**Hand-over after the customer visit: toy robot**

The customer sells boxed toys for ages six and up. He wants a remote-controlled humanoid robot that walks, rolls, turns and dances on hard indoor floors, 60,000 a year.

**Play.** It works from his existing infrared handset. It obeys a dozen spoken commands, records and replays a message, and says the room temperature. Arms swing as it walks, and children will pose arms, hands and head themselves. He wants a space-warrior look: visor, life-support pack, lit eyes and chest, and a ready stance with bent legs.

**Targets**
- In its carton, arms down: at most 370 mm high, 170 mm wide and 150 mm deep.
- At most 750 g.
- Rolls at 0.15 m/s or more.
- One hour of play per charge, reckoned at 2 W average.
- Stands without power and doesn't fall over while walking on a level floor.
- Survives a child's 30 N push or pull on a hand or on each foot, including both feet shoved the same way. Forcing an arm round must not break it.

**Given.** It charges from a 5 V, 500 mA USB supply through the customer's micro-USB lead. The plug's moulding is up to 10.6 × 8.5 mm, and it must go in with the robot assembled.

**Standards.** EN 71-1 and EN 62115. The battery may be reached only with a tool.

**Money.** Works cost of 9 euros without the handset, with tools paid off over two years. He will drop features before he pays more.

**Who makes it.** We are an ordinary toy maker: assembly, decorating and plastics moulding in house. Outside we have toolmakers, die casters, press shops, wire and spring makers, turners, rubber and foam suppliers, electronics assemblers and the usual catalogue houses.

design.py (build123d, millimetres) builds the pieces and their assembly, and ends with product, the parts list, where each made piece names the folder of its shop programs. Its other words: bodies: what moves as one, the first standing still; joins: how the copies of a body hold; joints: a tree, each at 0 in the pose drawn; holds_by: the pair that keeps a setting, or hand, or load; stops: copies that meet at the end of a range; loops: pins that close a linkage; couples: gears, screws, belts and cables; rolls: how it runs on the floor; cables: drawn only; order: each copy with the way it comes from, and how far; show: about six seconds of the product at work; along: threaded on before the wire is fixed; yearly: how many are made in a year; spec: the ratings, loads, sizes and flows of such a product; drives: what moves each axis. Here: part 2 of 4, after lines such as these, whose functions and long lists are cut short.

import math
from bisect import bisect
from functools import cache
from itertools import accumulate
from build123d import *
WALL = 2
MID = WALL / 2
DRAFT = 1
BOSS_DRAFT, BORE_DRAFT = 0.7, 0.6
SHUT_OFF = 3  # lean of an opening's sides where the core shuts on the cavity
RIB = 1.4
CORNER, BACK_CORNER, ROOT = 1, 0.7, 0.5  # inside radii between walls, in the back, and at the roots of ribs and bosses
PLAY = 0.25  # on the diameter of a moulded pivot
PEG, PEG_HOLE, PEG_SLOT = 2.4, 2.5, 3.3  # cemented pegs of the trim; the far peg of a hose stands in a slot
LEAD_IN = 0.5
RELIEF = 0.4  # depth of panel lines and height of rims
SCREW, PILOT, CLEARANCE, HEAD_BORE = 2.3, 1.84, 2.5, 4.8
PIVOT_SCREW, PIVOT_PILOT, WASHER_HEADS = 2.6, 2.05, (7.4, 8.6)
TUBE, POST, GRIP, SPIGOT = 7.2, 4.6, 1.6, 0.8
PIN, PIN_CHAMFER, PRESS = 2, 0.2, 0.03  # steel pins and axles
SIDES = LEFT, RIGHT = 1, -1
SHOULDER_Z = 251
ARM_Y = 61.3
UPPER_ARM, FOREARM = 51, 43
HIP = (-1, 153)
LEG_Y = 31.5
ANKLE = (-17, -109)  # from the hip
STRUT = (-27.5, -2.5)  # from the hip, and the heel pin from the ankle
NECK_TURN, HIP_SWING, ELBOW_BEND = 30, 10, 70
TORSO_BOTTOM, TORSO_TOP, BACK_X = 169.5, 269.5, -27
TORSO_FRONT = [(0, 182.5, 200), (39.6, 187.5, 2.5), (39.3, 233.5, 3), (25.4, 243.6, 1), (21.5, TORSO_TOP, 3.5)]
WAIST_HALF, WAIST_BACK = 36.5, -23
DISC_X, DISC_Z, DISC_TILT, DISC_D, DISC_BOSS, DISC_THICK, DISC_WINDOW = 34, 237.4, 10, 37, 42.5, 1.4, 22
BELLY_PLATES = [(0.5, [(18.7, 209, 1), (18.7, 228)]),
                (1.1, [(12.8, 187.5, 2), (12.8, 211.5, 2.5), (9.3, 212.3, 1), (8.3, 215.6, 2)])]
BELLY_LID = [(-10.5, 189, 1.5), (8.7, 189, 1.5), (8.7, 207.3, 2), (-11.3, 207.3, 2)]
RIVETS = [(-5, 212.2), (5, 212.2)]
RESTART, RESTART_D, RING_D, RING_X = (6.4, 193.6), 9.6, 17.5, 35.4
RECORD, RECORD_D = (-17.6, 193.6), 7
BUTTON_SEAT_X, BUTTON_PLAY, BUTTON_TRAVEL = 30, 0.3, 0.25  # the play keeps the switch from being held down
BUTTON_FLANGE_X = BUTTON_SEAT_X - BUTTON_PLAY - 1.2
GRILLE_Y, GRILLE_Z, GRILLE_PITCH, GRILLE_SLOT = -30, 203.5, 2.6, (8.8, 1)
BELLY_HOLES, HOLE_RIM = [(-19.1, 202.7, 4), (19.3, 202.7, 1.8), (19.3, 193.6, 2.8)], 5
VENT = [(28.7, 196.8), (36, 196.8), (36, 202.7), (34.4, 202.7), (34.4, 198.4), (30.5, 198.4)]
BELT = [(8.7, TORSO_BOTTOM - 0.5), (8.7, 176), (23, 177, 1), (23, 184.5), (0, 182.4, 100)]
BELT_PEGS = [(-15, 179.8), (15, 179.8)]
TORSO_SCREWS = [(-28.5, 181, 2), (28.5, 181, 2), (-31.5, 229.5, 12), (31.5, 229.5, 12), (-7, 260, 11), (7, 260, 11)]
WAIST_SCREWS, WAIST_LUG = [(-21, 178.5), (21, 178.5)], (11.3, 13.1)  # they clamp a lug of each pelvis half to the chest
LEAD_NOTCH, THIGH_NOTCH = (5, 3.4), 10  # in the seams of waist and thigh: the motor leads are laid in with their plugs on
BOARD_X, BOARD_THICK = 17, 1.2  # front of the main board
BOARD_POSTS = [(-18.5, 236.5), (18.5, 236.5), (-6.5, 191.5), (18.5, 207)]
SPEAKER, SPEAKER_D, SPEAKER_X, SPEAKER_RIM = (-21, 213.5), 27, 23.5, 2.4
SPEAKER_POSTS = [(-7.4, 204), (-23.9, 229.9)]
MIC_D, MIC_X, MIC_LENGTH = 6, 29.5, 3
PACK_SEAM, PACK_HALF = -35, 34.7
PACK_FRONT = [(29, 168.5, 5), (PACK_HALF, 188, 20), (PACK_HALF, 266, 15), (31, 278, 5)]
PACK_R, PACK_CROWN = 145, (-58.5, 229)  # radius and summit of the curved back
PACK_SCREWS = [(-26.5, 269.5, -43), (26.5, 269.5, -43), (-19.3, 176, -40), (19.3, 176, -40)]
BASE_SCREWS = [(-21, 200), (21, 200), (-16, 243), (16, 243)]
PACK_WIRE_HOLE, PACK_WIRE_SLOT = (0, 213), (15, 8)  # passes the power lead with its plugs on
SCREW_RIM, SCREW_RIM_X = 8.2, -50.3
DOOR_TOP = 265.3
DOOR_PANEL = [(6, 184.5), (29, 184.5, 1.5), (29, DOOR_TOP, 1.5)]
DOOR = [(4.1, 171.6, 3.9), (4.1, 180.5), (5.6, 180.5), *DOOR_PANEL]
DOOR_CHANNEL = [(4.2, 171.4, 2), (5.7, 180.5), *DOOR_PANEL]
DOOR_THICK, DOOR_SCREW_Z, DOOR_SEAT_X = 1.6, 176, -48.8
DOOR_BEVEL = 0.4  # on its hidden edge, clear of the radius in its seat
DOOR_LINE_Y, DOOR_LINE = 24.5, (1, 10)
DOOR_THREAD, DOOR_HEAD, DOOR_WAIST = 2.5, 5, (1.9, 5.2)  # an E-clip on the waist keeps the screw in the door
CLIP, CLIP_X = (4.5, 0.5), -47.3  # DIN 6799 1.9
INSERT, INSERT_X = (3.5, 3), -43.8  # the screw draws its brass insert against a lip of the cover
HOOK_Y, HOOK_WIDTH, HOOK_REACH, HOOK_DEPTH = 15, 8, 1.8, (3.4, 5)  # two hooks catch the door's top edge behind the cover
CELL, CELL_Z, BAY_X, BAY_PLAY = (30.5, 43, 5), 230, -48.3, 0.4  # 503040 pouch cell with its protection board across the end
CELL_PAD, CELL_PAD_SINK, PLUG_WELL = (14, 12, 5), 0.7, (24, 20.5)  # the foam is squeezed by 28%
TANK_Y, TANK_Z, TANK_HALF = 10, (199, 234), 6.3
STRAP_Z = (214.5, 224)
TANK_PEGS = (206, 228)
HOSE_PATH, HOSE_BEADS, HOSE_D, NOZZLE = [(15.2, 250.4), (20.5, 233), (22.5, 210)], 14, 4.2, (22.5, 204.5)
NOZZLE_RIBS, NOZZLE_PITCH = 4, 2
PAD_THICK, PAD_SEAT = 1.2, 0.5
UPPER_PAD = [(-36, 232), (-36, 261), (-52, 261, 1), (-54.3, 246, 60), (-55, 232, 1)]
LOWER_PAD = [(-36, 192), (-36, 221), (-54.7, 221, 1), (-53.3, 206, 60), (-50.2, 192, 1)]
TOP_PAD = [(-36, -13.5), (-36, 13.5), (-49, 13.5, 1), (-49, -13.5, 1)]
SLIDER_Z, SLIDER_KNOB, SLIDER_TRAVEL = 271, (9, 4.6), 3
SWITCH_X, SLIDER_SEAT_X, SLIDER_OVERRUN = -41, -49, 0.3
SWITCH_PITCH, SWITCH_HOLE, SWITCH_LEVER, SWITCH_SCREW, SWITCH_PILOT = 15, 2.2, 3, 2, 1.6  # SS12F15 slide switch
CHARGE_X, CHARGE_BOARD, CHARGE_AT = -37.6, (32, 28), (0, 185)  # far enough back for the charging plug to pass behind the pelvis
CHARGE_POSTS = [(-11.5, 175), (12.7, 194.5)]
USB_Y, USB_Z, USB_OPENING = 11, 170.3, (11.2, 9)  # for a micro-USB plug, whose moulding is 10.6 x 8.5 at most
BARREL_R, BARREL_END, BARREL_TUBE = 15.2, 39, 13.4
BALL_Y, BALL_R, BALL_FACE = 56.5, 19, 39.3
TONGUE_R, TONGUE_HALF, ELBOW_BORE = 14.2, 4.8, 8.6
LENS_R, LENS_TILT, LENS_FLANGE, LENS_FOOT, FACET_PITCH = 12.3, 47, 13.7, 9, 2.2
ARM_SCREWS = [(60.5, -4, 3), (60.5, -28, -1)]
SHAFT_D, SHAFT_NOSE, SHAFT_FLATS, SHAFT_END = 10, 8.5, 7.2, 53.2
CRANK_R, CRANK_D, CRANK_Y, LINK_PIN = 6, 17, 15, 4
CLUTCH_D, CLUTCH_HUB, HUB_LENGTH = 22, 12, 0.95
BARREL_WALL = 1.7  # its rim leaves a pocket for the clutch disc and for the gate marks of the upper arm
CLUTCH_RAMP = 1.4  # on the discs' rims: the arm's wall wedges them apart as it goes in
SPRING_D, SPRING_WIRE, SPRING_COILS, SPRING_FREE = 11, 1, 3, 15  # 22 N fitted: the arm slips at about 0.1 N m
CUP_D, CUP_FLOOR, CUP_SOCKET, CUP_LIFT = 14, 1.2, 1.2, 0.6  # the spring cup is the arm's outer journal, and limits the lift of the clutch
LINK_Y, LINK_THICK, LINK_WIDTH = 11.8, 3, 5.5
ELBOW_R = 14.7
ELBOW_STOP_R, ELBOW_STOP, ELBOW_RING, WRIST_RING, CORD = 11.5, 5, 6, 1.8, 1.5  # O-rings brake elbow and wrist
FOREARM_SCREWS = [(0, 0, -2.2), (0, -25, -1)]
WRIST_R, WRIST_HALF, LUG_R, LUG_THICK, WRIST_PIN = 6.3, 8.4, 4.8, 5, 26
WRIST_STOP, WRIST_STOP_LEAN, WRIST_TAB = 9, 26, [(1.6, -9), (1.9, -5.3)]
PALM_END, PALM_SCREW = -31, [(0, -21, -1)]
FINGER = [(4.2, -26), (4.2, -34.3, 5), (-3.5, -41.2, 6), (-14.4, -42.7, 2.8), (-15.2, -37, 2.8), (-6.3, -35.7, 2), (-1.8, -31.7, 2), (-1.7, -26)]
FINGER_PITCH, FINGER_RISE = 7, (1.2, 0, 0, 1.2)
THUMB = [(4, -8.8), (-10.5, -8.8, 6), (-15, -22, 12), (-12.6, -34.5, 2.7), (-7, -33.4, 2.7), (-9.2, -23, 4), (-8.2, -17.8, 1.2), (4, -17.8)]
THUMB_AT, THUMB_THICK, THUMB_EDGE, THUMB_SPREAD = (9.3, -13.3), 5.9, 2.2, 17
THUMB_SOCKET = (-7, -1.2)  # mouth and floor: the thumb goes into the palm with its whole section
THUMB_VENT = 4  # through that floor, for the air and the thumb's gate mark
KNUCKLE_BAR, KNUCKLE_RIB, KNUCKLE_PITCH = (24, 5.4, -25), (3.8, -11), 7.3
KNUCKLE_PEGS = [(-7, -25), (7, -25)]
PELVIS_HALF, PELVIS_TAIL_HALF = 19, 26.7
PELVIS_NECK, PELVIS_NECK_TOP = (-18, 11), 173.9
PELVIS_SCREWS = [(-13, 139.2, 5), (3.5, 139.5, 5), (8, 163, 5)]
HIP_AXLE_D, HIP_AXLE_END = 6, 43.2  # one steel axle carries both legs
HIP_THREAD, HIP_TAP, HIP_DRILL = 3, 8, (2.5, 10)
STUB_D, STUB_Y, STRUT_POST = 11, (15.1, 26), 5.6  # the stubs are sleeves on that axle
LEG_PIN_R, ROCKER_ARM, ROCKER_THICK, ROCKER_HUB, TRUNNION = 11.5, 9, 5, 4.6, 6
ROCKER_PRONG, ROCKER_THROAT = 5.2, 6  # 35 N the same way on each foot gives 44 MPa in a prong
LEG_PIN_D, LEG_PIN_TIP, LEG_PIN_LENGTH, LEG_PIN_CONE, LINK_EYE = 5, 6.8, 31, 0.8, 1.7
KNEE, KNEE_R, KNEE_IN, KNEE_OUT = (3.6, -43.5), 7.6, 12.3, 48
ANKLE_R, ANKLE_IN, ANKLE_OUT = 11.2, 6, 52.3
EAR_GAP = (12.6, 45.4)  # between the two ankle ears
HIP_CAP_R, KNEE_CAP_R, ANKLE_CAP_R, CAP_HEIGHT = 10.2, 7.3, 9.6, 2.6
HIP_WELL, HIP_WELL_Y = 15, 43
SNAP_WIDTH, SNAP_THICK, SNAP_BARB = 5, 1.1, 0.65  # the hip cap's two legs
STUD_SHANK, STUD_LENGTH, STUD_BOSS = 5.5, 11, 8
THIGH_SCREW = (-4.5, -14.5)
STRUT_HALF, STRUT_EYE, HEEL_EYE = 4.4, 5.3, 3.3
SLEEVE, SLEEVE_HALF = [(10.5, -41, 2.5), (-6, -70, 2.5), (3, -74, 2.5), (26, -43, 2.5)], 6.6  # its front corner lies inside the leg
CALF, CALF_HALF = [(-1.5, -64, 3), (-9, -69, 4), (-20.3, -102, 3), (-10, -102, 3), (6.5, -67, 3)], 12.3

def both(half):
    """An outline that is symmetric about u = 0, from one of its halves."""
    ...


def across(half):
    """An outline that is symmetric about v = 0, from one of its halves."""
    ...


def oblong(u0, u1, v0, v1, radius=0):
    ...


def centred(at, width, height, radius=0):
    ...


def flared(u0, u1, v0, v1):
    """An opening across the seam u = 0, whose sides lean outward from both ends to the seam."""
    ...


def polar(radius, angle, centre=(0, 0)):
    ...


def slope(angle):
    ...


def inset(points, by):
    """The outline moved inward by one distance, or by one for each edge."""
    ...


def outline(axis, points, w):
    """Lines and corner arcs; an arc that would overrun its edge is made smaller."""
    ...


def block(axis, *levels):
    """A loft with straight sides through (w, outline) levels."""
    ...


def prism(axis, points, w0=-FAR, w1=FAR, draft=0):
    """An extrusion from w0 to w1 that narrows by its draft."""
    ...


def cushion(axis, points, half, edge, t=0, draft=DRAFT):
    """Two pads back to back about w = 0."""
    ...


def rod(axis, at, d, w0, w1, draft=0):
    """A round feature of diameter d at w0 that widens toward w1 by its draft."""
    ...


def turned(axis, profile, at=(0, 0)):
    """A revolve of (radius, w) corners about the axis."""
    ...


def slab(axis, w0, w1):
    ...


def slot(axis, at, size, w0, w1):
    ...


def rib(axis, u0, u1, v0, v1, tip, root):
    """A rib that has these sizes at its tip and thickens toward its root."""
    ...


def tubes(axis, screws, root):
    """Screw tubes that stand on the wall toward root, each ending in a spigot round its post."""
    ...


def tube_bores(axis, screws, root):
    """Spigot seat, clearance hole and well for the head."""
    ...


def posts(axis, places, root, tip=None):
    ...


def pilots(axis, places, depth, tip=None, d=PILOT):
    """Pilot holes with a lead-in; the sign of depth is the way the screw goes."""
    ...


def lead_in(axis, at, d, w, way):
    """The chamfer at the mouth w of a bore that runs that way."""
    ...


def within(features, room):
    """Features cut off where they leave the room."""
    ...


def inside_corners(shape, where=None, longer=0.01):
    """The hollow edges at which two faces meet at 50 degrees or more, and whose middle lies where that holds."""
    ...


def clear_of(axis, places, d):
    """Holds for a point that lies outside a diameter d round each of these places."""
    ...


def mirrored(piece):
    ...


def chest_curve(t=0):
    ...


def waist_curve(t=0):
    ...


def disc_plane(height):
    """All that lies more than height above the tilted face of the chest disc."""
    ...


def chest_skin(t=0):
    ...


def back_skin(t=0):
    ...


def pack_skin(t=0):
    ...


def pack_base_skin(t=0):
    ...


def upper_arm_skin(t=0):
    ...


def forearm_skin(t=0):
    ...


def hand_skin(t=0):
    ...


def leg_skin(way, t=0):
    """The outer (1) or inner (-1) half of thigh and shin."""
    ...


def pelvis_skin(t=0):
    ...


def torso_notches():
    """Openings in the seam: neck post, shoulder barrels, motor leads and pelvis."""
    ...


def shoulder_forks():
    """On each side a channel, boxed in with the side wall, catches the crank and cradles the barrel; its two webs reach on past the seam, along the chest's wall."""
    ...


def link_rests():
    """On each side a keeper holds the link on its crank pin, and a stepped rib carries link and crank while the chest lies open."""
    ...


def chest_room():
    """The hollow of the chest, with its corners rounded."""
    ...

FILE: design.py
def make_chest():
    room = chest_skin(MID)
    with BuildPart() as part:
        add(chest_skin())
        for height, plate in (*[(height, both(half)) for height, half in BELLY_PLATES], (1.7, BELLY_LID)):
            add(Pos(height, 0, 0) * chest_curve() & prism("x", plate, 25, 45))
        add([Pos(RELIEF, 0, 0) * chest_curve() & rod("x", at, HOLE_RIM, 28, 40) for at in BELLY_HOLES[1:]])
        add([rod("x", at, 5.4, 37.2, 30) for at in RIVETS] + [rod("x", RESTART, RING_D + 0.2, RING_X, 26, 2)])
        add(chest_room(), mode=Mode.SUBTRACT)
        add([rod("x", at, 2.6, 36.2, 40) for at in RIVETS] + [rod("x", RESTART, RING_D + 0.2, RING_X, 40)], mode=Mode.SUBTRACT)
        speaker_ring = rod("x", SPEAKER, SPEAKER_D + 2.8, SPEAKER_X - SPEAKER_RIM + 0.1, 36, BOSS_DRAFT)
        speaker_ring -= turned("x", [(0, 15), (SPEAKER_D / 2 + 0.1, 15), (SPEAKER_D / 2 + 0.1, SPEAKER_X), (SPEAKER_D / 2 - 0.7, SPEAKER_X), (SPEAKER_D / 2 - 0.9, 37), (0, 37)], SPEAKER)
        speaker_ring -= prism("x", centred((GRILLE_Y, GRILLE_Z), GRILLE_SLOT[0] + 3, 7 * GRILLE_PITCH), 40, 15, -DRAFT)
        guides = [rod("x", at, d + 3.2, BUTTON_SEAT_X, 36, BOSS_DRAFT) for at, d in ((RESTART, RESTART_D), (RECORD, RECORD_D))]
        speaker_posts = [rod("x", at, 2 * PIVOT_SCREW, SPEAKER_X - SPEAKER_RIM + 0.05, 36, BOSS_DRAFT) for at in SPEAKER_POSTS]
        mic_socket = rod("x", BELLY_HOLES[2], MIC_D + 2.6, MIC_X - MIC_LENGTH, 36, BOSS_DRAFT)
        add(within(posts("x", TORSO_SCREWS, 36) + posts("x", BOARD_POSTS, 36, BOARD_X) + posts("x", WAIST_SCREWS, 36, WAIST_LUG[1] + 0.06) + speaker_posts
                   + link_rests() + guides + [speaker_ring, mic_socket], room))
        add(pilots("x", WAIST_SCREWS, 7, WAIST_LUG[1] + 0.06), mode=Mode.SUBTRACT)
        add(pilots("x", TORSO_SCREWS, 8) + pilots("x", BOARD_POSTS, 9, BOARD_X) + pilots("x", SPEAKER_POSTS, 7, SPEAKER_X - SPEAKER_RIM + 0.05, PIVOT_PILOT), mode=Mode.SUBTRACT)
        add(rod("x", (0, DISC_Z), DISC_D + 0.2, 25, 45) & disc_plane(-DISC_THICK + 0.4), mode=Mode.SUBTRACT)
        add([rod("x", (0, DISC_Z - 2), DISC_WINDOW - 4, 27, 45), rod("x", RESTART, RESTART_D + 0.3, 25, 40), rod("x", RECORD, RECORD_D + 0.3, 25, 40),
             rod("x", BELLY_HOLES[2], MIC_D + 0.1, 25, MIC_X), prism("x", VENT, 22, 40)], mode=Mode.SUBTRACT)
        add([rod("x", hole, hole[2], 28, 40) for hole in BELLY_HOLES] + [rod("x", at, PEG_HOLE, 20, 30) for at in BELT_PEGS], mode=Mode.SUBTRACT)
        with BuildSketch(Plane.YZ.offset(SPEAKER_X + 0.2)):
            with Locations((GRILLE_Y, GRILLE_Z)), GridLocations(0, GRILLE_PITCH, 1, 6):
                SlotOverall(*GRILLE_SLOT)
        extrude(amount=15, taper=-BORE_DRAFT, mode=Mode.SUBTRACT)
        add(torso_notches(), mode=Mode.SUBTRACT)
    return part.part


def make_back():
    room = back_skin(MID) + slab("x", 0, 30)
    with BuildPart() as part:
        add(back_skin())
        add(back_skin(WALL), mode=Mode.SUBTRACT)
        fillet(inside_corners(part.part).group_by(Axis.X)[0], BACK_CORNER)
        add(within(tubes("x", TORSO_SCREWS, BACK_X - 1) + posts("x", BASE_SCREWS, BACK_X - 1, BACK_X + 8), room) + shoulder_forks())
        fillet(inside_corners(part.part, lambda p: abs(p.X - WAIST_BACK - WALL) < 0.1), BACK_CORNER)
        fillet(inside_corners(part.part, longer=math.pi * TUBE).filter_by(GeomType.CIRCLE).group_by(Axis.X)[0], ROOT)
        add(tube_bores("x", TORSO_SCREWS, BACK_X - 1) + pilots("x", BASE_SCREWS, 6.8, BACK_X), mode=Mode.SUBTRACT)
        add(torso_notches() + [slot("x", PACK_WIRE_HOLE, PACK_WIRE_SLOT, BACK_X - 1, BACK_X + 3)], mode=Mode.SUBTRACT)
    return part.part


def make_chest_disc():
    """It leans back in a seat that is drawn along x, which leaves room behind its upper rim for the gate mark."""
    with BuildPart() as part:
        with BuildSketch(Plane.YZ.offset(RELIEF)):
            Circle(DISC_D / 2)
        extrude(amount=0.04 - DISC_THICK)
    return part.part


def make_waist_band():
    with BuildPart() as part:
        add(Pos(1.3, 0, 0) * waist_curve() & prism("x", both(BELT), 10, 40))
        add(Pos(0.05, 0, 0) * waist_curve(), mode=Mode.SUBTRACT)
        add(within([rod("x", at, PEG, 23, 30) for at in BELT_PEGS], Pos(0.6, 0, 0) * waist_curve()))
    return part.part


def make_button_ring():
    inner, outer = RESTART_D / 2 + 0.15, RING_D / 2
    with BuildPart() as part:
        with BuildSketch(Plane.XY):
            Polygon((0, inner), (0, outer), (0.9, outer), (2.3, inner + 1.6), (2.3, inner), align=None)
            fillet(vertices().filter_by(lambda v: v.X > 0.5 and v.Y > inner + 1), 0.9)
        revolve(axis=Axis.X)
    return part.part


def button(d, top, stem):
    """A hollow key with a captive flange and a stem that reaches its switch on the main board."""
    r, flange, face = d / 2, BUTTON_FLANGE_X, BUTTON_SEAT_X - BUTTON_PLAY
    with BuildPart() as part:
        add(turned("x", [(0, flange), (r + 1.2, flange), (r + 1.2, face), (r, face), (r - 0.1, top, 1), (0, top)]))
        add(rod("x", (0, 0), d - 2.4, flange, top - 1.4, -BOSS_DRAFT), mode=Mode.SUBTRACT)
        add(rod("x", (0, 0), stem, BOARD_X + 5, top - 1, BOSS_DRAFT))
    return part.part


def make_restart_button():
    return button(RESTART_D, RING_X + 2.7, 3.4)


def make_record_button():
    return button(RECORD_D, 34.8, 2.1)


# Backpack

def usb_opening():
    """A notch from the seam into the cover's floor."""
    rear = CHARGE_X - BOARD_THICK - 1.25 - USB_OPENING[1] / 2
    return prism("x", centred((USB_Y, 169), USB_OPENING[0], 4.2), rear, PACK_SEAM + 1, -SHUT_OFF)


def switch_posts():
    return [(side * SWITCH_PITCH / 2, SLIDER_Z) for side in SIDES]


def make_pack_base():
    room = pack_base_skin(MID) + slab("x", -60, PACK_SEAM)
    with BuildPart() as part:
        add(pack_base_skin())
        add(pack_base_skin(WALL), mode=Mode.SUBTRACT)
        add(within(posts("x", PACK_SCREWS, BACK_X) + posts("x", CHARGE_POSTS, BACK_X, CHARGE_X) + posts("x", switch_posts(), BACK_X, SWITCH_X), room))
        between_posts = clear_of("x", PACK_SCREWS + CHARGE_POSTS + switch_posts(), POST + 1)
        fillet(inside_corners(part.part, between_posts).group_by(Axis.X)[-1], CORNER)
        add(pilots("x", PACK_SCREWS, 9) + pilots("x", CHARGE_POSTS, 8, CHARGE_X) + pilots("x", switch_posts(), 7, SWITCH_X, SWITCH_PILOT), mode=Mode.SUBTRACT)
        with BuildSketch(Plane.YZ.offset(BACK_X)):
            with Locations(*BASE_SCREWS):
                Circle(CLEARANCE / 2)
            with Locations(PACK_WIRE_HOLE):
                SlotOverall(*PACK_WIRE_SLOT)
        extrude(amount=-WALL - 0.5, mode=Mode.SUBTRACT)
    return part.part


def pack_drum(t):
    """The curved back alone, t under its skin."""
    return rod("y", (PACK_CROWN[0] + PACK_R, PACK_CROWN[1]), 2 * (PACK_R - t), -45, 45)


def pack_recesses(t=0):
    """The seat of the door, whose back runs out into the side walls, and the cell's bay with the well over its plug."""
    channel = [(y if y < DOOR_PANEL[-1][0] or t < WALL else PACK_HALF, *rest) for y, *rest in DOOR_CHANNEL]
    door_seat = prism("x", inset(both(channel), -0.15 - 0.75 * t), -40, -65) - pack_drum(DOOR_THICK + 0.05 + 0.8 * t)
    side, top, foot = CELL[0] / 2 + BAY_PLAY, CELL_Z + CELL[1] / 2 + BAY_PLAY, CELL_Z - CELL[1] / 2 - BAY_PLAY
    bay = prism("x", inset(both([(PLUG_WELL[0] / 2, foot - PLUG_WELL[1], 1), (PLUG_WELL[0] / 2, foot), (side, foot, 1), (side, top, 1)]), -0.8 * t), BAY_X + 0.8 * t, -65, -DRAFT)
    return [door_seat, bay]


@cache
def pack_cover_skin(t=0):
    return pack_skin(t) - pack_recesses(t)


def pad_seat(side):
    """Where a side pad lies: a little under the drafted side of the pack."""
    return Pos(PACK_SEAM, side * (PACK_HALF - PAD_SEAT), 0) * Rot(0, 0, side * DRAFT) * Pos(-PACK_SEAM, 0, 0)


def top_pad_seat():
    """Where the top pad lies: a little under the drafted top of the pack."""
    return Pos(PACK_SEAM, 0, PACK_FRONT[-1][1] - PAD_SEAT) * Rot(0, -DRAFT, 0) * Pos(-PACK_SEAM, 0, 0)


def at_hooks(low, high, front, play=0, draft=DRAFT):
    """Blocks at the door's hooks, between two heights over its top edge."""
    half = HOOK_WIDTH / 2 + play
    return [prism("x", oblong(side * HOOK_Y - half, side * HOOK_Y + half, DOOR_TOP + low, DOOR_TOP + high), -56, front, draft) for side in SIDES]


def make_pack_cover():
    room, door_screw, insert_end = pack_cover_skin(MID), (0, DOOR_SCREW_Z), INSERT_X + INSERT[1]
    with BuildPart() as part:
        add(pack_skin())
        add(pack_skin(WALL), mode=Mode.SUBTRACT)
        fillet(inside_corners(part.part), CORNER)
        add(within(pack_recesses(WALL), pack_skin(MID)))
        add(pack_recesses(), mode=Mode.SUBTRACT)
        fillet(inside_corners(part.part, lambda p: p.Z > DOOR_PANEL[0][1] + 1).filter_by(lambda e: e.bounding_box().size.X < e.length / 2), ROOT)
        add([rod("x", at, SCREW_RIM, SCREW_RIM_X, -45, DRAFT) - pack_skin(MID) for at in PACK_SCREWS[2:]])
        slider_seat = prism("x", centred((0, SLIDER_Z - 0.3), SLIDER_KNOB[0] + SLIDER_TRAVEL + 3, SLIDER_KNOB[1] + 2.6), SLIDER_SEAT_X, -60, -BOSS_DRAFT)
        add(within(tubes("x", PACK_SCREWS, -62) + [rod("x", door_screw, 2 * INSERT[0], insert_end, -62, BOSS_DRAFT), slider_seat], room))
        add(tube_bores("x", PACK_SCREWS, -62), mode=Mode.SUBTRACT)
        add([rod("x", door_screw, INSERT[0], INSERT_X, insert_end + 1), rod("x", door_screw, DOOR_THREAD + 0.4, -55, insert_end),
             rod("x", door_screw, CLIP[0] + 0.7, CLIP_X + CLIP[1] + 0.2, -55)], mode=Mode.SUBTRACT)
        add([prism("x", centred((0, SLIDER_Z), SLIDER_KNOB[0] + SLIDER_TRAVEL + 2 * SLIDER_OVERRUN, SLIDER_KNOB[1] + 0.3), -45, -60), usb_opening()], mode=Mode.SUBTRACT)
        add(at_hooks(-5, 0.35, -48, 0.2), mode=Mode.SUBTRACT)
        add(prism("x", centred((0, CELL_Z - CELL[1] / 2 - BAY_PLAY - PLUG_WELL[1] / 2), PLUG_WELL[0] - 2.4, PLUG_WELL[1] - 2.4, 1), BAY_X - 1, BAY_X + 3), mode=Mode.SUBTRACT)
        for side in SIDES:
            seats = [oblong(PACK_SEAM - 0.9, -62, points[0][1] - 0.1, points[1][1] + 0.1) for points in (UPPER_PAD, LOWER_PAD)]
            add([pad_seat(side) * prism("y", seat, 0, side * 3) for seat in seats], mode=Mode.SUBTRACT)
        add(top_pad_seat() * prism("z", oblong(PACK_SEAM - 0.9, -62, TOP_PAD[0][1] - 0.1, TOP_PAD[1][1] + 0.1), 0, 3), mode=Mode.SUBTRACT)
    return part.part


def side_pad(points):
    with BuildPart() as part:
        extrude(Face(outline("y", points, -PAD_THICK / 2)), PAD_THICK, dir=(0, 1, 0))
    return part.part


def make_upper_pad():
    return side_pad(UPPER_PAD)


def make_lower_pad():
    return side_pad(LOWER_PAD)


def make_top_pad():
    with BuildPart() as part:
        extrude(Face(outline("z", TOP_PAD, 0)), PAD_THICK, dir=(0, 0, 1))
    return part.part


def back_x(z):
    """Where the curved back of the pack is at height z."""
    return PACK_CROWN[0] + PACK_R - math.sqrt(PACK_R ** 2 - (z - PACK_CROWN[1]) ** 2)


def hose_pegs(side=1):
    return [(side * y, z) for y, z in (HOSE_PATH[0], NOZZLE)]


def make_pack_door():
    valves = [(1.4, [(side * 5.8, 252.3), (side * 15, 252.9), (side * 17.4, 260.3), (side * 6.6, 260.3)]) for side in SIDES]
    pipes = [(1.2, both([(TANK_Y + 1.3, 236), (TANK_Y + 1.3, 246, 2.5)]))]
    with BuildPart() as part:
        add(pack_drum(0) & prism("x", both(DOOR), -40, -70))
        for height, shape in valves + pipes:
            add(pack_drum(-height) & prism("x", shape, -50, -70))
        add(prism("x", oblong(1.3 - TANK_Y, TANK_Y - 1.3, 235, 243.4, 0.8), -50, -70) - pack_drum(0), mode=Mode.SUBTRACT)
        for height, shape in [(1.7, centred((0, 240.5), 6.4, 7, 1)), (1, oblong(-5.6, 5.6, 254, 256.4)), (0.8, oblong(-1.4, 1.4, 226, 238)),
                              *[(1.6, centred((side * TANK_Y, 235.8), 4, 3.2)) for side in SIDES]]:
            add(pack_drum(-height) & prism("x", shape, -50, -70))
        for y, z, radius, height in ((0, 249.6, 3.8, 2.2), (11.3, 256.4, 2.7, 2.5), (-11.3, 256.4, 2.7, 2.5)):
            add(turned("x", [(0, -50), (radius, -50), (radius, back_x(z) - height, 1.6), (0, back_x(z) - height)], (y, z)))
        add([prism("x", centred((side * DOOR_LINE_Y, DOOR_TOP), DOOR_LINE[0], 2 * DOOR_LINE[1]), -50, -70) - pack_drum(RELIEF) for side in SIDES], mode=Mode.SUBTRACT)
        add(rod("x", (0, DOOR_SCREW_Z), DOOR_HEAD + 2.6, DOOR_SEAT_X - 1.8, -44))
        add(pack_drum(DOOR_THICK), mode=Mode.SUBTRACT)
        chamfer(faces().filter_by(lambda f: f.normal_at().X > 0.5).sort_by(SortBy.AREA)[-1].outer_wire().edges(), DOOR_BEVEL)
        add(within(at_hooks(-WALL, 1, -40), (pack_drum(DOOR_THICK / 2) - pack_drum(HOOK_DEPTH[1])) & slab("z", 0, DOOR_TOP)))
        add(within(at_hooks(-1, HOOK_REACH, -40), pack_drum(HOOK_DEPTH[0]) - pack_drum(HOOK_DEPTH[1])))
        add([rod("x", (0, DOOR_SCREW_Z), d, x0, x1) for d, x0, x1 in ((DOOR_THREAD + 0.2, -40, -60), (DOOR_HEAD + 0.4, DOOR_SEAT_X, -60), (CLIP[0] + 0.7, CLIP_X, -40))], mode=Mode.SUBTRACT)
        holes = [(side * TANK_Y, z) for side in SIDES for z in TANK_PEGS] + [hose_pegs(side)[0] for side in SIDES] + [(0, sum(STRAP_Z) / 2)]
        add([rod("x", at, PEG_HOLE, -50, -62) for at in holes], mode=Mode.SUBTRACT)
        with BuildSketch(Plane.YZ.offset(-50)):
            for near, far in map(hose_pegs, SIDES):
                with Locations(far):
                    SlotOverall(PEG_SLOT, PEG_HOLE, rotation=math.degrees(math.atan2(near[1] - far[1], near[0] - far[0])))
        extrude(amount=-12, mode=Mode.SUBTRACT)
    return part.part


@cache
def tank_skin(t=0):
    """A capsule that lies along the curved door."""
    low, high = TANK_Z[0] + t, TANK_Z[1] - t
    r, middle = TANK_HALF - t, sum(TANK_Z) / 2
    capsule = turned("z", [(0, low - middle), (r, low - middle, max(2.8 - t, 0.4)), (r, high - middle, max(3.4 - t, 0.4)), (0, high - middle)])
    lean = math.degrees(math.asin((PACK_CROWN[1] - middle) / PACK_R))
    return Pos(back_x(middle) + 1.4, 0, middle) * Rot(0, -lean, 0) * capsule


def make_tank():
    with BuildPart() as part:
        add(tank_skin())
        add(tank_skin(1.4), mode=Mode.SUBTRACT)
        add(pack_drum(-0.05), mode=Mode.SUBTRACT)
        add(within([rod("x", (0, z), PEG, back_x(z) + DOOR_THICK - 0.3, -70) for z in TANK_PEGS], tank_skin(0.7)))
    return part.part


def strap_skin(t):
    return (Pos(0, TANK_Y, 0) * tank_skin(t) + Pos(0, -TANK_Y, 0) * tank_skin(t))


def make_tank_strap():
    middle = sum(STRAP_Z) / 2
    with BuildPart() as part:
        add(strap_skin(-1.1))
        add(pack_drum(-1.3) & prism("x", oblong(-5, 5, *TANK_Z), -50, -70))
        add(strap_skin(-0.05), mode=Mode.SUBTRACT)
        add(pack_drum(-0.05), mode=Mode.SUBTRACT)
        add(prism("x", oblong(-30, 30, *STRAP_Z), -50, -70), mode=Mode.INTERSECT)
        add(rod("x", (0, middle), PEG, back_x(middle) + DOOR_THICK - 0.3, back_x(middle) - 0.7))
    return part.part


@cache
def make_left_tank_hose():
    path = Edge.make_three_point_arc(*[(0, y, z) for y, z in HOSE_PATH])
    with BuildPart() as part:
        with Locations(*[(back_x((p := path @ (k / (HOSE_BEADS - 1))).Z) - 0.3, p.Y, p.Z) for k in range(HOSE_BEADS)]):
            Sphere(HOSE_D / 2, rotation=(20, 30, 0))
        add(pack_drum(-2.6) & prism("x", centred(NOZZLE, 5.6, 10, 0.8), -50, -70))
        ribs = [(NOZZLE[0], NOZZLE[1] + (k - NOZZLE_RIBS / 2) * NOZZLE_PITCH + 0.3) for k in range(NOZZLE_RIBS)]
        add([pack_drum(-2.6 - RELIEF) & prism("x", centred(at, 5, NOZZLE_PITCH / 2), -50, -70) for at in ribs])
        add(pack_drum(-0.05), mode=Mode.SUBTRACT)
        add([rod("x", at, PEG, back_x(at[1]) + DOOR_THICK - 0.3, back_x(at[1]) - 1) for at in hose_pegs()])
    return part.part


def make_right_tank_hose():
    return mirrored(make_left_tank_hose())


def make_power_slider():
    """Its flange stands on x = 0 and its ribbed knob points back."""
    with BuildPart() as part:
        with BuildSketch(Plane.YZ):
            RectangleRounded(SLIDER_KNOB[0] + 2 * SLIDER_TRAVEL + 1, SLIDER_KNOB[1] + 2, 1)
        extrude(amount=1.2)
        with BuildSketch(Plane.YZ):
            RectangleRounded(*SLIDER_KNOB, 0.8)
        extrude(amount=-4.4, taper=DRAFT)
        with Locations((-4.6, 0, 0)), Locations(*[(0, k * 2, 0) for k in (-1, 0, 1)]):
            Box(1, 1, SLIDER_KNOB[1] - 0.6)
        with BuildSketch(Plane.YZ.offset(1.2)):
            Rectangle(SWITCH_LEVER + 0.2, SWITCH_LEVER + 0.2)
        extrude(amount=-3.2, taper=BORE_DRAFT, mode=Mode.SUBTRACT)
    return part.part


# Shoulder and arm

def barrel_clearance():
    """The torso's upper corner, against which the barrel lies."""
    return Pos(0, 0, -SHOULDER_Z) * prism("x", inset(both(TORSO_FRONT), -0.12), -40, 40)


def make_shoulder_barrel():
    face, inner_end, bore = BALL_FACE - WALL, CRANK_Y + WALL + 0.3, BARREL_R - BARREL_WALL
    with BuildPart() as part:
        add(turned("y", [(0, 20), (BARREL_R + 0.3, 20), (BARREL_R, BARREL_END, 0.6), (bore, BARREL_END), (bore, face - 0.15), (0, face - 0.15)]))
        add(rod("y", (0, 0), 2 * bore, face - WALL, 19, BOSS_DRAFT), mode=Mode.SUBTRACT)
        add(barrel_clearance(), mode=Mode.SUBTRACT)
        add(rod("y", (0, 0), BARREL_TUBE - 0.1, inner_end, face - 1, BOSS_DRAFT))
        fillet(inside_corners(part.part), CORNER)
        add(rod("y", (0, 0), SHAFT_D + PLAY, face, inner_end, BOSS_DRAFT), mode=Mode.SUBTRACT)
    return part.part


def flats(d, across_flats, y0, y1, draft=0):
    return rod("y", (0, 0), d, y0, y1, draft) & prism("y", centred((0, 0), 2 * d, across_flats), y0, y1, -draft)

def make_shoulder_shaft():
    """Crank at its inner end, journal in the barrel, and two flats that drive the clutch discs."""
    shoulder = BALL_FACE - WALL
    with BuildPart() as part:
        add(rod("y", (0, 0), CRANK_D, CRANK_Y, CRANK_Y + WALL))
        add(rod("y", (0, 0), SHAFT_D, shoulder, CRANK_Y + 1, BOSS_DRAFT))
        add(flats(SHAFT_NOSE - 0.3, SHAFT_FLATS - 0.3, SHAFT_END, shoulder - 1, BORE_DRAFT))
        add(turned("y", [(0, LINK_Y - 0.1), (LINK_PIN / 2 - 0.4, LINK_Y - 0.1), (LINK_PIN / 2, LINK_Y + 0.3), (LINK_PIN / 2, CRANK_Y + 1), (0, CRANK_Y + 1)], (CRANK_R, 0)))
        add(rod("y", (0, 0), SHAFT_D - 4, shoulder - WALL, CRANK_Y, BOSS_DRAFT), mode=Mode.SUBTRACT)
        add(pilots("y", [(0, 0)], -14, SHAFT_END, PIVOT_PILOT), mode=Mode.SUBTRACT)
    return part.part


def make_clutch_disc():
    """Its friction face lies on y = 0, and its hub is the arm's inner journal."""
    rim, hub = CLUTCH_D / 2, CLUTCH_HUB / 2
    with BuildPart() as part:
        with BuildSketch(Plane.XY):
            Polygon((0, -WALL), (rim, -WALL), (rim, -LEAD_IN), (rim - CLUTCH_RAMP, 0), (hub, 0), (hub, HUB_LENGTH), (0, HUB_LENGTH), align=None)
        revolve(axis=Axis.Y)
        add(flats(SHAFT_NOSE + 0.2, SHAFT_FLATS + 0.2, -3, 2), mode=Mode.SUBTRACT)
    return part.part


OUTER_DISC_Y = BALL_FACE + WALL + (CLUTCH_D / 2 - CLUTCH_RAMP) * slope(BOSS_DRAFT)
SPRING_SEAT, CUP_RIM, CUP_END = SHAFT_END - CUP_SOCKET, OUTER_DISC_Y + WALL + CUP_LIFT, SHAFT_END + CUP_FLOOR
SPRING_FITTED = SPRING_SEAT - OUTER_DISC_Y - WALL


def make_spring_cup():
    """Centred on the end of the shoulder shaft; it seats the clutch spring and runs in a web of the upper arm."""
    with BuildPart() as part:
        add(rod("y", (0, 0), CUP_D, CUP_END, CUP_RIM, BOSS_DRAFT))
        add([rod("y", (0, 0), SPRING_D + 0.4, SPRING_SEAT, CUP_RIM - 1, BOSS_DRAFT), rod("y", (0, 0), SHAFT_NOSE - 0.2, SHAFT_END, SPRING_SEAT - 1),
             rod("y", (0, 0), PIVOT_SCREW + 0.2, SPRING_SEAT, CUP_END + 1)], mode=Mode.SUBTRACT)
    return part.part


def make_clutch_spring():
    with BuildPart() as part:
        with BuildSketch():
            Circle(SPRING_D / 2)
            Circle(SPRING_D / 2 - SPRING_WIRE, mode=Mode.SUBTRACT)
        extrude(amount=SPRING_FITTED)
    return part.part


LINK_LENGTH = math.hypot(CRANK_R - HIP[0] + LEG_PIN_R, SHOULDER_Z - HIP[1])


def make_arm_link():
    """From the leg's pin at the origin up to the shoulder crank."""
    eyes = (((0, 0), LEG_PIN_D), ((0, LINK_LENGTH), LINK_PIN))
    with BuildPart() as part:
        with BuildSketch(Plane.XZ.offset(-LINK_Y)):
            with Locations((0, LINK_LENGTH / 2)):
                Rectangle(LINK_WIDTH, LINK_LENGTH)
            for at, pin in eyes:
                with Locations(at):
                    Circle(pin / 2 + LINK_EYE)
                    Circle((pin + PLAY) / 2, mode=Mode.SUBTRACT)
        extrude(amount=-LINK_THICK)
        add([lead_in("y", at, pin + PLAY, LINK_Y + LINK_THICK, -1) for at, pin in eyes], mode=Mode.SUBTRACT)
    return part.part


LENS_PLACE = Pos(0, BALL_Y, 0) * Rot(-LENS_TILT, 0, 0)


def upper_arm_notches():
    """Openings in the seam: the bores for clutch hubs and spring cup, lens, the scoops for the forearm's cheeks, the elbow bore and the slot of its stop."""
    elbow = (0, -UPPER_ARM)
    reach, drop = polar(ELBOW_STOP_R, 90 - ELBOW_BEND / 2)
    scoops = [rod("y", elbow, 2 * ELBOW_R + 3.4, ARM_Y + side * (TONGUE_HALF + 0.02), ARM_Y + side * 15) & slab("z", -UPPER_ARM + 5, 0) for side in SIDES]
    return [rod("y", (0, 0), CLUTCH_HUB + PLAY, BALL_FACE - 1, BALL_FACE + 3), LENS_PLACE * rod("z", (0, 0), 2 * LENS_R + 0.2, LENS_FOOT + 1, 22),
            rod("y", (0, 0), CUP_D + PLAY, SPRING_SEAT - 1, CUP_END + 1), rod("y", elbow, ELBOW_BORE, ARM_Y - 6, ARM_Y + 6), *scoops,
            prism("y", flared(-reach - ELBOW_STOP / 2 - 0.04, reach + ELBOW_STOP / 2 + 0.04, -UPPER_ARM - 16, -UPPER_ARM - drop + ELBOW_STOP / 2 + 0.3), ARM_Y - 6, ARM_Y + 6)]


def upper_arm_half(way):
    room = upper_arm_skin(MID)
    with BuildPart() as part:
        add(upper_arm_skin())
        add(upper_arm_skin(WALL), mode=Mode.SUBTRACT)
        split(bisect_by=Plane.YZ, keep=Keep.TOP if way > 0 else Keep.BOTTOM)
        fillet(inside_corners(part.part, lambda p: p.Y < BALL_FACE + 2 * WALL), CORNER)
        lens_rest = LENS_PLACE * rib("x", -2.5, 2.5, LENS_FOOT - 0.15 - RIB, LENS_FOOT - 0.15, way * (LENS_R - 1.5), way * 20)
        brake_web = rib("x", ARM_Y - 0.8, ARM_Y + 0.8, -UPPER_ARM - 8, -UPPER_ARM + 6.5, 0, way * 16)
        tongue_roots = [rib("x", ARM_Y + side * (TONGUE_HALF - 2), ARM_Y + side * (TONGUE_HALF - 0.25), -UPPER_ARM + 7, -UPPER_ARM + 31, 0, way * 14) for side in SIDES]
        root_tie = rib("x", ARM_Y - 4, ARM_Y + 4, ARM_SCREWS[1][1] - RIB, ARM_SCREWS[1][1] + RIB, 0, way * 14)
        cup_web = rib("x", CUP_END - 0.4 - GRIP, CUP_END - 0.4, -CLUTCH_D / 2, CLUTCH_D / 2, 0, way * 20)
        add(within([lens_rest, brake_web, root_tie, cup_web, *tongue_roots] + (posts("x", ARM_SCREWS, 20) if way > 0 else tubes("x", ARM_SCREWS, -20)), room))
        fillet(inside_corners(part.part, lambda p: abs(p.Z) < CLUTCH_D / 4 and abs(p.X) > CLUTCH_D / 2, longer=CLUTCH_D / 2), ROOT)
        fillet(inside_corners(part.part, lambda p: p.Z < -UPPER_ARM + 3 and abs(p.X) > TONGUE_R - WALL - 1), ROOT)
        add(pilots("x", ARM_SCREWS, 8) if way > 0 else tube_bores("x", ARM_SCREWS, -20), mode=Mode.SUBTRACT)
        add(upper_arm_notches(), mode=Mode.SUBTRACT)
    return part.part


@cache
def make_left_upper_arm_front():
    return upper_arm_half(1)


@cache
def make_left_upper_arm_rear():
    return upper_arm_half(-1)


def make_right_upper_arm_front():
    return mirrored(make_left_upper_arm_front())


def make_right_upper_arm_rear():
    return mirrored(make_left_upper_arm_rear())


def make_shoulder_lens():
    """About the ball's centre, its axis along z; rings of small pyramids facet the dome."""
    dome = BALL_R - 0.15
    with BuildPart() as part:
        Sphere(dome, rotation=(90, 0, 0))
        add(rod("z", (0, 0), 2 * LENS_R + 0.1, LENS_FOOT, 25, -DRAFT), mode=Mode.INTERSECT)
        add(rod("z", (0, 0), 2 * LENS_FLANGE, LENS_FOOT, 25) & Rot(90, 0, 0) * Solid.make_sphere(BALL_R - WALL - 0.15))
        hollow = Rot(90, 0, 0) * Solid.make_sphere(BALL_R - 1.8) & rod("z", (0, 0), 2 * LENS_R - 2.6, 5, 25, -DRAFT)
        add(hollow.fillet(CORNER, hollow.edges().filter_by(Plane.XY).group_by(Axis.Z)[-1]), mode=Mode.SUBTRACT)
        facet = block("z", (dome - 0.3, centred((0, 0), FACET_PITCH - 0.1, FACET_PITCH - 0.1)), (dome + 0.55, centred((0, 0), 0.5, 0.5)))
        rings = [(math.degrees(ring * FACET_PITCH / dome), max(1, int(2 * math.pi * dome * math.sin((ring - 0.3) * FACET_PITCH / dome) / FACET_PITCH))) for ring in range(6)]
        add([Rot(0, 0, 360 * k / count) * Rot(0, tilt * 1.04, 0) * facet for tilt, count in rings for k in range(count)])
    return part.part


def forearm_notches():
    """Openings in the seam: the slot for the upper arm's tongue, and the wrist pin's eye with the groove for its O-ring."""
    wrist_eye = turned("x", across([(PIN / 2 + 0.82 * CORD, 0.95), (PIN / 2 + 0.1, 0.95), (PIN / 2 + 0.1, 12), (0, 12)]), (0, -FOREARM))
    return [prism("x", both([(0, -11.7), (TONGUE_HALF + 0.25, -11.5), (TONGUE_HALF + 0.25, 20)]), -20, 20), wrist_eye]


def wrist_tab(points):
    """At the tab that reaches into the hand and ends its travel both ways; it leans outward, as the range does."""
    return Pos(0, 0, -FOREARM) * Rot(WRIST_STOP_LEAN, 0, 0) * prism("x", points, -WRIST_STOP / 2, WRIST_STOP / 2)


def forearm_half(way):
    room, (elbow, lower) = forearm_skin(MID), FOREARM_SCREWS
    stop = polar(ELBOW_STOP_R, 270 - ELBOW_BEND / 2)
    with BuildPart() as part:
        add(forearm_skin())
        add(forearm_skin(WALL), mode=Mode.SUBTRACT)
        add(wrist_tab(both(WRIST_TAB)))
        split(bisect_by=Plane.XZ, keep=Keep.BOTTOM if way > 0 else Keep.TOP)
        add(within([rib("y", -2, 2, -FOREARM - 5, -FOREARM + 3.4, 0, way * 8)], room))
        add(forearm_notches(), mode=Mode.SUBTRACT)
        journal, cheek = ELBOW_BORE / 2 - PLAY / 2, TONGUE_HALF + 0.15
        if way > 0:
            pivot = turned("y", [(0, elbow[2]), (POST / 2, elbow[2]), (POST / 2, -1), (ELBOW_RING / 2 + 0.05, -1), (ELBOW_RING / 2 + 0.05, 1), (journal - 0.3, 1), (journal - 0.04, 1.3), (journal, cheek), (journal + 1, cheek), (journal + 1.2, 12), (0, 12)])
            add(within([pivot, rod("y", stop, ELBOW_STOP, -1, 12, BOSS_DRAFT)] + posts("y", [lower], 15), room))
            add(pilots("y", FOREARM_SCREWS, 9) + [rod("y", stop, 2, 7.5, -2, BORE_DRAFT)], mode=Mode.SUBTRACT)
        else:
            pivot = turned("y", [(0, elbow[2] + SPIGOT), (journal - 0.3, elbow[2] + SPIGOT), (journal - 0.04, elbow[2] + SPIGOT - 0.3), (journal, -cheek), (journal + 1, -cheek), (journal + 1.2, -12), (0, -12)])
            add(within([pivot] + tubes("y", [lower], -15), room))
            add(tube_bores("y", FOREARM_SCREWS, -15), mode=Mode.SUBTRACT)
    return part.part


@cache
def make_left_forearm_outer():
    return forearm_half(1)


@cache
def make_left_forearm_inner():
    return forearm_half(-1)


def make_right_forearm_outer():
    return mirrored(make_left_forearm_outer())


def make_right_forearm_inner():
    return mirrored(make_left_forearm_inner())


def wrist_gap():
    return [prism("y", oblong(-WRIST_HALF - 0.2, WRIST_HALF + 0.2, -WRIST_R - 0.5, 10), 0, side * 15, -DRAFT) for side in SIDES]


def lugs(grow=0):
    start = WRIST_HALF + 0.2
    return [turned("x", [(0, side * (start - grow)), (LUG_R + grow, side * (start - grow)), (LUG_R + grow, side * (start + LUG_THICK + grow), 1.5), (0, side * (start + LUG_THICK + grow))]) for side in SIDES]


def make_hand():
    """The back of the hand with its wrist lugs and four curled fingers; left and right are the same."""
    with BuildPart() as part:
        add(hand_skin())
        split(bisect_by=Plane.XZ, keep=Keep.BOTTOM)
        finger = cushion("x", FINGER, FINGER_PITCH / 2 + 0.1, 2.4, draft=0)
        beside_palm = prism("x", oblong(-20, 0, PALM_END - 0.2, 0))
        add([Pos((k - 1.5) * FINGER_PITCH, 0, rise) * finger - beside_palm for k, rise in enumerate(FINGER_RISE)])
        add(hand_skin(WALL) & prism("y", oblong(-20, 20, -40, -LUG_R - 0.3), -10, 10, DRAFT), mode=Mode.SUBTRACT)
        add(lugs() + within(posts("y", PALM_SCREW, 10), hand_skin(MID)))
        add([*wrist_gap(), rod("x", (0, 0), PIN - PRESS, -20, 20)] + pilots("y", PALM_SCREW, 7), mode=Mode.SUBTRACT)
        add([rod("y", at, PEG_HOLE, 2, 10) for at in KNUCKLE_PEGS], mode=Mode.SUBTRACT)
    return part.part


THUMB_PLACE = Pos(THUMB_AT[0], 0, THUMB_AT[1]) * Rot(0, -THUMB_SPREAD, 0) * Pos(0, 0, -THUMB_AT[1])


def thumb_root(grow, y0, y1, draft):
    """The section of the thumb where it enters the palm, grown all round."""
    return THUMB_PLACE * prism("y", inset(oblong(-THUMB_THICK / 2, THUMB_THICK / 2, THUMB[-1][1], THUMB[0][1], THUMB_EDGE), -grow), y0, y1, draft)


@cache
def make_left_palm():
    mouth, floor = THUMB_SOCKET
    with BuildPart() as part:
        add(hand_skin())
        add(thumb_root(1.3, mouth, -2.5, -DRAFT))
        add(hand_skin(WALL), mode=Mode.SUBTRACT)
        split(bisect_by=Plane.XZ, keep=Keep.TOP)
        add(within(tubes("y", PALM_SCREW, -10) + [thumb_root(1.2, -0.1, -10, -BOSS_DRAFT)], hand_skin(MID)))
        add(tube_bores("y", PALM_SCREW, -10) + [thumb_root(0.03, floor, -10, -BORE_DRAFT), rod("y", THUMB_AT, THUMB_VENT, floor - 1, 1)], mode=Mode.SUBTRACT)
        add([*wrist_gap(), slab("z", -LUG_R - 0.3, 10)], mode=Mode.SUBTRACT)
    return part.part


def make_right_palm():
    return mirrored(make_left_palm())


def make_wrist_pin():
    return make_pin(WRIST_PIN)


def make_thumb():
    with BuildPart() as part:
        add(cushion("x", THUMB, THUMB_THICK / 2, THUMB_EDGE, draft=0))
        split(bisect_by=Plane.XZ.offset(-THUMB_SOCKET[1]), keep=Keep.TOP)
    return part.part


def make_knuckle_plate():
    with BuildPart() as part:
        with BuildSketch(Plane.XZ):
            with Locations((0, KNUCKLE_BAR[2])):
                SlotOverall(*KNUCKLE_BAR[:2])
            with Locations((0, (KNUCKLE_BAR[2] + KNUCKLE_RIB[1]) / 2)), GridLocations(KNUCKLE_PITCH, 0, 3, 1):
                SlotOverall(KNUCKLE_RIB[1] - KNUCKLE_BAR[2], KNUCKLE_RIB[0], rotation=90)
        extrude(amount=-12)
        add(Pos(0, 1.15, 0) * hand_skin(), mode=Mode.INTERSECT)
        add(Pos(0, 0.05, 0) * hand_skin(), mode=Mode.SUBTRACT)
        add(within([rod("y", at, PEG, 5, 10) for at in KNUCKLE_PEGS], Pos(0, 0.6, 0) * hand_skin()))
    return part.part


# Pelvis and legs

STRUT_PIVOT = (HIP[0] + STRUT[0], HIP[1] + STRUT[1])
STRUT_POST_END = LEG_Y + STRUT_HALF + 0.25
ROCKER_X = HIP[0] - LEG_PIN_R


def rocker_bearings():
    """Half of each lies in the seam of either pelvis half."""
    return rod("x", (0, HIP[1]), TRUNNION + PLAY, ROCKER_X - ROCKER_HUB - 3, ROCKER_X + ROCKER_HUB + 3)


def hip_slot(y0, y1):
    """The curved slot for the leg's pin; its ends stop the hip."""
    ends, half = (180 - HIP_SWING + 0.5, 180 + HIP_SWING - 0.5), LEG_PIN_D / 2 + 0.15
    with BuildSketch(mode=Mode.PRIVATE) as sketch:
        SlotArc(Edge.make_three_point_arc(*[polar(LEG_PIN_R, angle) for angle in (ends[0], 180, ends[1])]), 2 * half)
    return Solid.extrude(Plane.XZ.offset(-y0) * Pos(*HIP) * sketch.face(), (0, y1 - y0, 0))


def waist_lug():
    """Stands on the neck's flange, inside the chest; its slot takes the waist screw."""
    y, z = WAIST_SCREWS[1]
    lug = rib("y", *WAIST_LUG, PELVIS_NECK_TOP - 1.4, z + 4, y + 3, 0)
    return lug - rod("x", (y, z), CLEARANCE, 0, 20) - prism("x", oblong(y, y + 5, z - CLEARANCE / 2, z + CLEARANCE / 2), 0, 20)


def pelvis_half(screwed_from_here):
    """The half with the screw tubes grips the hip axle; the other slides onto it."""
    room = pelvis_skin(MID) + slab("y", -20, 0)
    screws = PELVIS_SCREWS if screwed_from_here else [(x, z, -meet) for x, z, meet in PELVIS_SCREWS]
    # The seat that grips is reamed, since a drafted one would let the axle rock
    axle_bore, draft = (HIP_AXLE_D - PRESS, 0) if screwed_from_here else (HIP_AXLE_D + 0.1, BORE_DRAFT)
    link_foot = HIP[1] - LEG_PIN_R * math.sin(math.radians(HIP_SWING)) - LEG_PIN_D / 2 - LINK_EYE - 0.3
    with BuildPart() as part:
        add(pelvis_skin())
        add(prism("y", oblong(PELVIS_NECK[0] - 2.5, PELVIS_NECK[1] + 2.5, PELVIS_NECK_TOP - 2, PELVIS_NECK_TOP), 0, PELVIS_HALF - 0.4, BOSS_DRAFT))
        add(turned("y", [(0, PELVIS_HALF - 1), (STUB_D / 2, PELVIS_HALF - 1), (STUB_D / 2 - 0.1, STUB_Y[1] - LEAD_IN), (STUB_D / 2 - 0.1 - LEAD_IN, STUB_Y[1]), (0, STUB_Y[1])], HIP))
        add([rod("y", STRUT_PIVOT, STRUT_POST, STRUT_POST_END, PELVIS_TAIL_HALF - 1, BOSS_DRAFT), waist_lug()])
        add(pelvis_skin(WALL), mode=Mode.SUBTRACT)
        # The link drops between the rocker's webs onto a ledge, where its eye waits for the leg's pin; a collar doubles the wall at the stops
        webs = [rib("y", ROCKER_X + side * (ROCKER_HUB + 0.2), ROCKER_X + side * (ROCKER_HUB + WALL), link_foot - RIB, HIP[1] + 6.5, 0, 20) for side in SIDES]
        ledge = rib("y", ROCKER_X - ROCKER_HUB - 1, ROCKER_X + ROCKER_HUB + 1, link_foot - RIB + 0.2, link_foot, LINK_Y, 20)
        collar = prism("y", oblong(ROCKER_X - ROCKER_HUB - 1, ROCKER_X + ROCKER_HUB + 1, link_foot - 0.5, HIP[1] + 6.4), STUB_Y[0], 20)
        sleeve = rod("y", HIP, STUB_D - 0.4, STUB_Y[0], 20, BOSS_DRAFT)
        add(within([*webs, ledge, collar, sleeve] + (tubes("y", screws, 20) if screwed_from_here else posts("y", screws, 20)), room))
        add(tube_bores("y", screws, 21) if screwed_from_here else pilots("y", screws, 12), mode=Mode.SUBTRACT)
        add([rod("y", HIP, axle_bore, STUB_Y[1], STUB_Y[0] - 1, draft), lead_in("y", HIP, axle_bore, STUB_Y[0], 1)], mode=Mode.SUBTRACT)
        add(pilots("y", [STRUT_PIVOT], -10, STRUT_POST_END, PIVOT_PILOT) + [hip_slot(STUB_Y[0] - 0.2, PELVIS_HALF + 1), rocker_bearings()], mode=Mode.SUBTRACT)
    return part.part


def make_left_pelvis():
    return pelvis_half(True)


def make_right_pelvis():
    return mirrored(pelvis_half(False))


def make_rocker():
    """A see-saw whose two forks take the legs' pins, so that one leg swings back as the other swings forward."""
    nose, gap, relief = 1.5, LEG_PIN_D / 2 + 0.15, 0.7
    high = gap + relief + ROCKER_PRONG
    with BuildPart() as part:
        with BuildSketch(Plane.YZ):
            add(Face(outline("z", both([(ROCKER_THROAT + 0.5, -high, 3), (ROCKER_ARM + 0.8, 2.3 - high, 1.5), (ROCKER_ARM + 0.8, high - 2.3, 1.5), (ROCKER_THROAT + 0.5, high, 3)]), 0)))
            with Locations((ROCKER_ARM, 0), (-ROCKER_ARM, 0)):
                RectangleRounded(2 * (ROCKER_ARM - ROCKER_THROAT), 2 * (gap + relief), 1, mode=Mode.SUBTRACT)
            with GridLocations(2 * ROCKER_ARM, 2 * (gap + nose), 2, 2):
                Circle(nose)
        extrude(amount=ROCKER_THICK / 2, both=True)
        add(turned("x", across([(TRUNNION / 2 + 1.1, 0), (TRUNNION / 2 + 1, ROCKER_HUB), (TRUNNION / 2, ROCKER_HUB), (TRUNNION / 2, ROCKER_HUB + 1.8), (TRUNNION / 2 - 0.4, ROCKER_HUB + 2.2), (0, ROCKER_HUB + 2.2)])))
        add([rod("x", (0, 0), 2.4, side * 1, side * 7, BORE_DRAFT) for side in SIDES], mode=Mode.SUBTRACT)
    return part.part


def make_hip_axle():
    """Tapped at both ends for the screws that keep the legs on."""
    with BuildPart() as part:
        add(make_pin(2 * HIP_AXLE_END, HIP_AXLE_D, LEAD_IN))
        for end in (Plane.XY.rotated((180, 0, 0)), Plane.XY.offset(2 * HIP_AXLE_END)):
            with Locations(end):
                Hole(HIP_THREAD / 2, HIP_TAP)
                Hole(HIP_DRILL[0] / 2, HIP_DRILL[1])
    return part.part


def stud_tip(cap_y):
    return cap_y + CAP_HEIGHT - 1.2 - STUD_LENGTH


LEG_SCREWS = [(*THIGH_SCREW, 35), (*KNEE, stud_tip(KNEE_OUT) - 0.3), (*ANKLE, stud_tip(ANKLE_OUT) - 0.3)]


def seam_notch(points, inner, outer):
    """An opening across the leg's seam that has this outline at its inner end; its sides lean both ways from the seam."""
    seam = inset(points, (inner - LEG_Y) * slope(SHUT_OFF))
    return block("y", (inner, points), (LEG_Y, seam), (outer, inset(seam, (outer - LEG_Y) * slope(SHUT_OFF))))


def leg_notches():
    """Openings in the seam: for the foot between the ankle ears, down the back for the strut, and on top for the motor lead."""
    foot = seam_notch([(-5, -104.2), (-5, -125), (-45, -125), (-45, -101.5), (-37, -99.6), (-24, -101.4), (-10, -103.2)], *EAR_GAP)
    sleeve = seam_notch([(-20, -28), (-6, -28), (-3.5, -42), (-20, -72), (-35, -72)], LEG_Y - SLEEVE_HALF - 0.6, LEG_Y + SLEEVE_HALF + 0.6)
    calf = seam_notch([(-30, -61.5), (-15, -61.5), (-37, -106), (-50, -106)], LEG_Y - CALF_HALF - 0.6, LEG_Y + CALF_HALF + 0.6)
    return [foot, sleeve, calf, prism("z", centred((-HIP[0], LEG_Y), THIGH_NOTCH, LEAD_NOTCH[1]), 11, 17)]


def stud_section(at, grow, head, tip):
    """The stud's tapered shank, with the flat that keeps it from turning."""
    flat = prism("y", oblong(at[0] - 5, at[0] + 5, at[1] - 5, at[1] + (STUD_SHANK + grow) / 2 - 0.35), head, tip, BORE_DRAFT)
    return rod("y", at, STUD_SHANK + grow, head, tip, -BORE_DRAFT) & flat


@cache
def make_left_leg_outer():
    room = leg_skin(1, MID)
    with BuildPart() as part:
        add(leg_skin(1))
        add(leg_skin(1, WALL), mode=Mode.SUBTRACT)
        fillet(inside_corners(part.part, longer=math.pi * STUD_BOSS), ROOT)
        add(leg_notches(), mode=Mode.SUBTRACT)
        well = turned("y", [(0, 38), (HIP_AXLE_D / 2 + 2.1, 38), (HIP_AXLE_D / 2 + 2.2, HIP_WELL_Y - WALL), (HIP_WELL / 2 + 1.6, HIP_WELL_Y - WALL), (HIP_WELL / 2 + 1.7, 50), (0, 50)])
        pin_socket = rod("y", (-LEG_PIN_R, 0), LEG_PIN_D + 2 * GRIP, LEG_Y + 0.2, 55, BOSS_DRAFT)
        add(within([well, pin_socket, *posts("y", LEG_SCREWS[:1], 55), *[rod("y", s, STUD_BOSS, s[2], 55, BOSS_DRAFT) for s in LEG_SCREWS[1:]]], room))
        add([rod("y", (0, 0), HIP_WELL, HIP_WELL_Y, 50, BORE_DRAFT), rod("y", (0, 0), HIP_AXLE_D + PLAY, HIP_WELL_Y + 0.1, 37, BOSS_DRAFT), lead_in("y", (0, 0), HIP_AXLE_D + PLAY, 38, 1)], mode=Mode.SUBTRACT)
        add([rod("y", (-LEG_PIN_R, 0), LEG_PIN_D - 0.05, HIP_WELL_Y, LEG_Y, BORE_DRAFT)] + pilots("y", LEG_SCREWS[:1], 10), mode=Mode.SUBTRACT)
        snap_windows = turned("y", oblong(HIP_AXLE_D / 2 + 2.3, HIP_WELL / 2 - 0.02, HIP_WELL_Y - WALL - 0.5, HIP_WELL_Y + 0.5)) & prism("y", centred((0, 0), SNAP_WIDTH + 0.2, 20))
        add(snap_windows, mode=Mode.SUBTRACT)
        add([stud_section(s, 0.2, s[2] + STUD_LENGTH + 0.3, s[2] - 1) for s in LEG_SCREWS[1:]], mode=Mode.SUBTRACT)
    return part.part
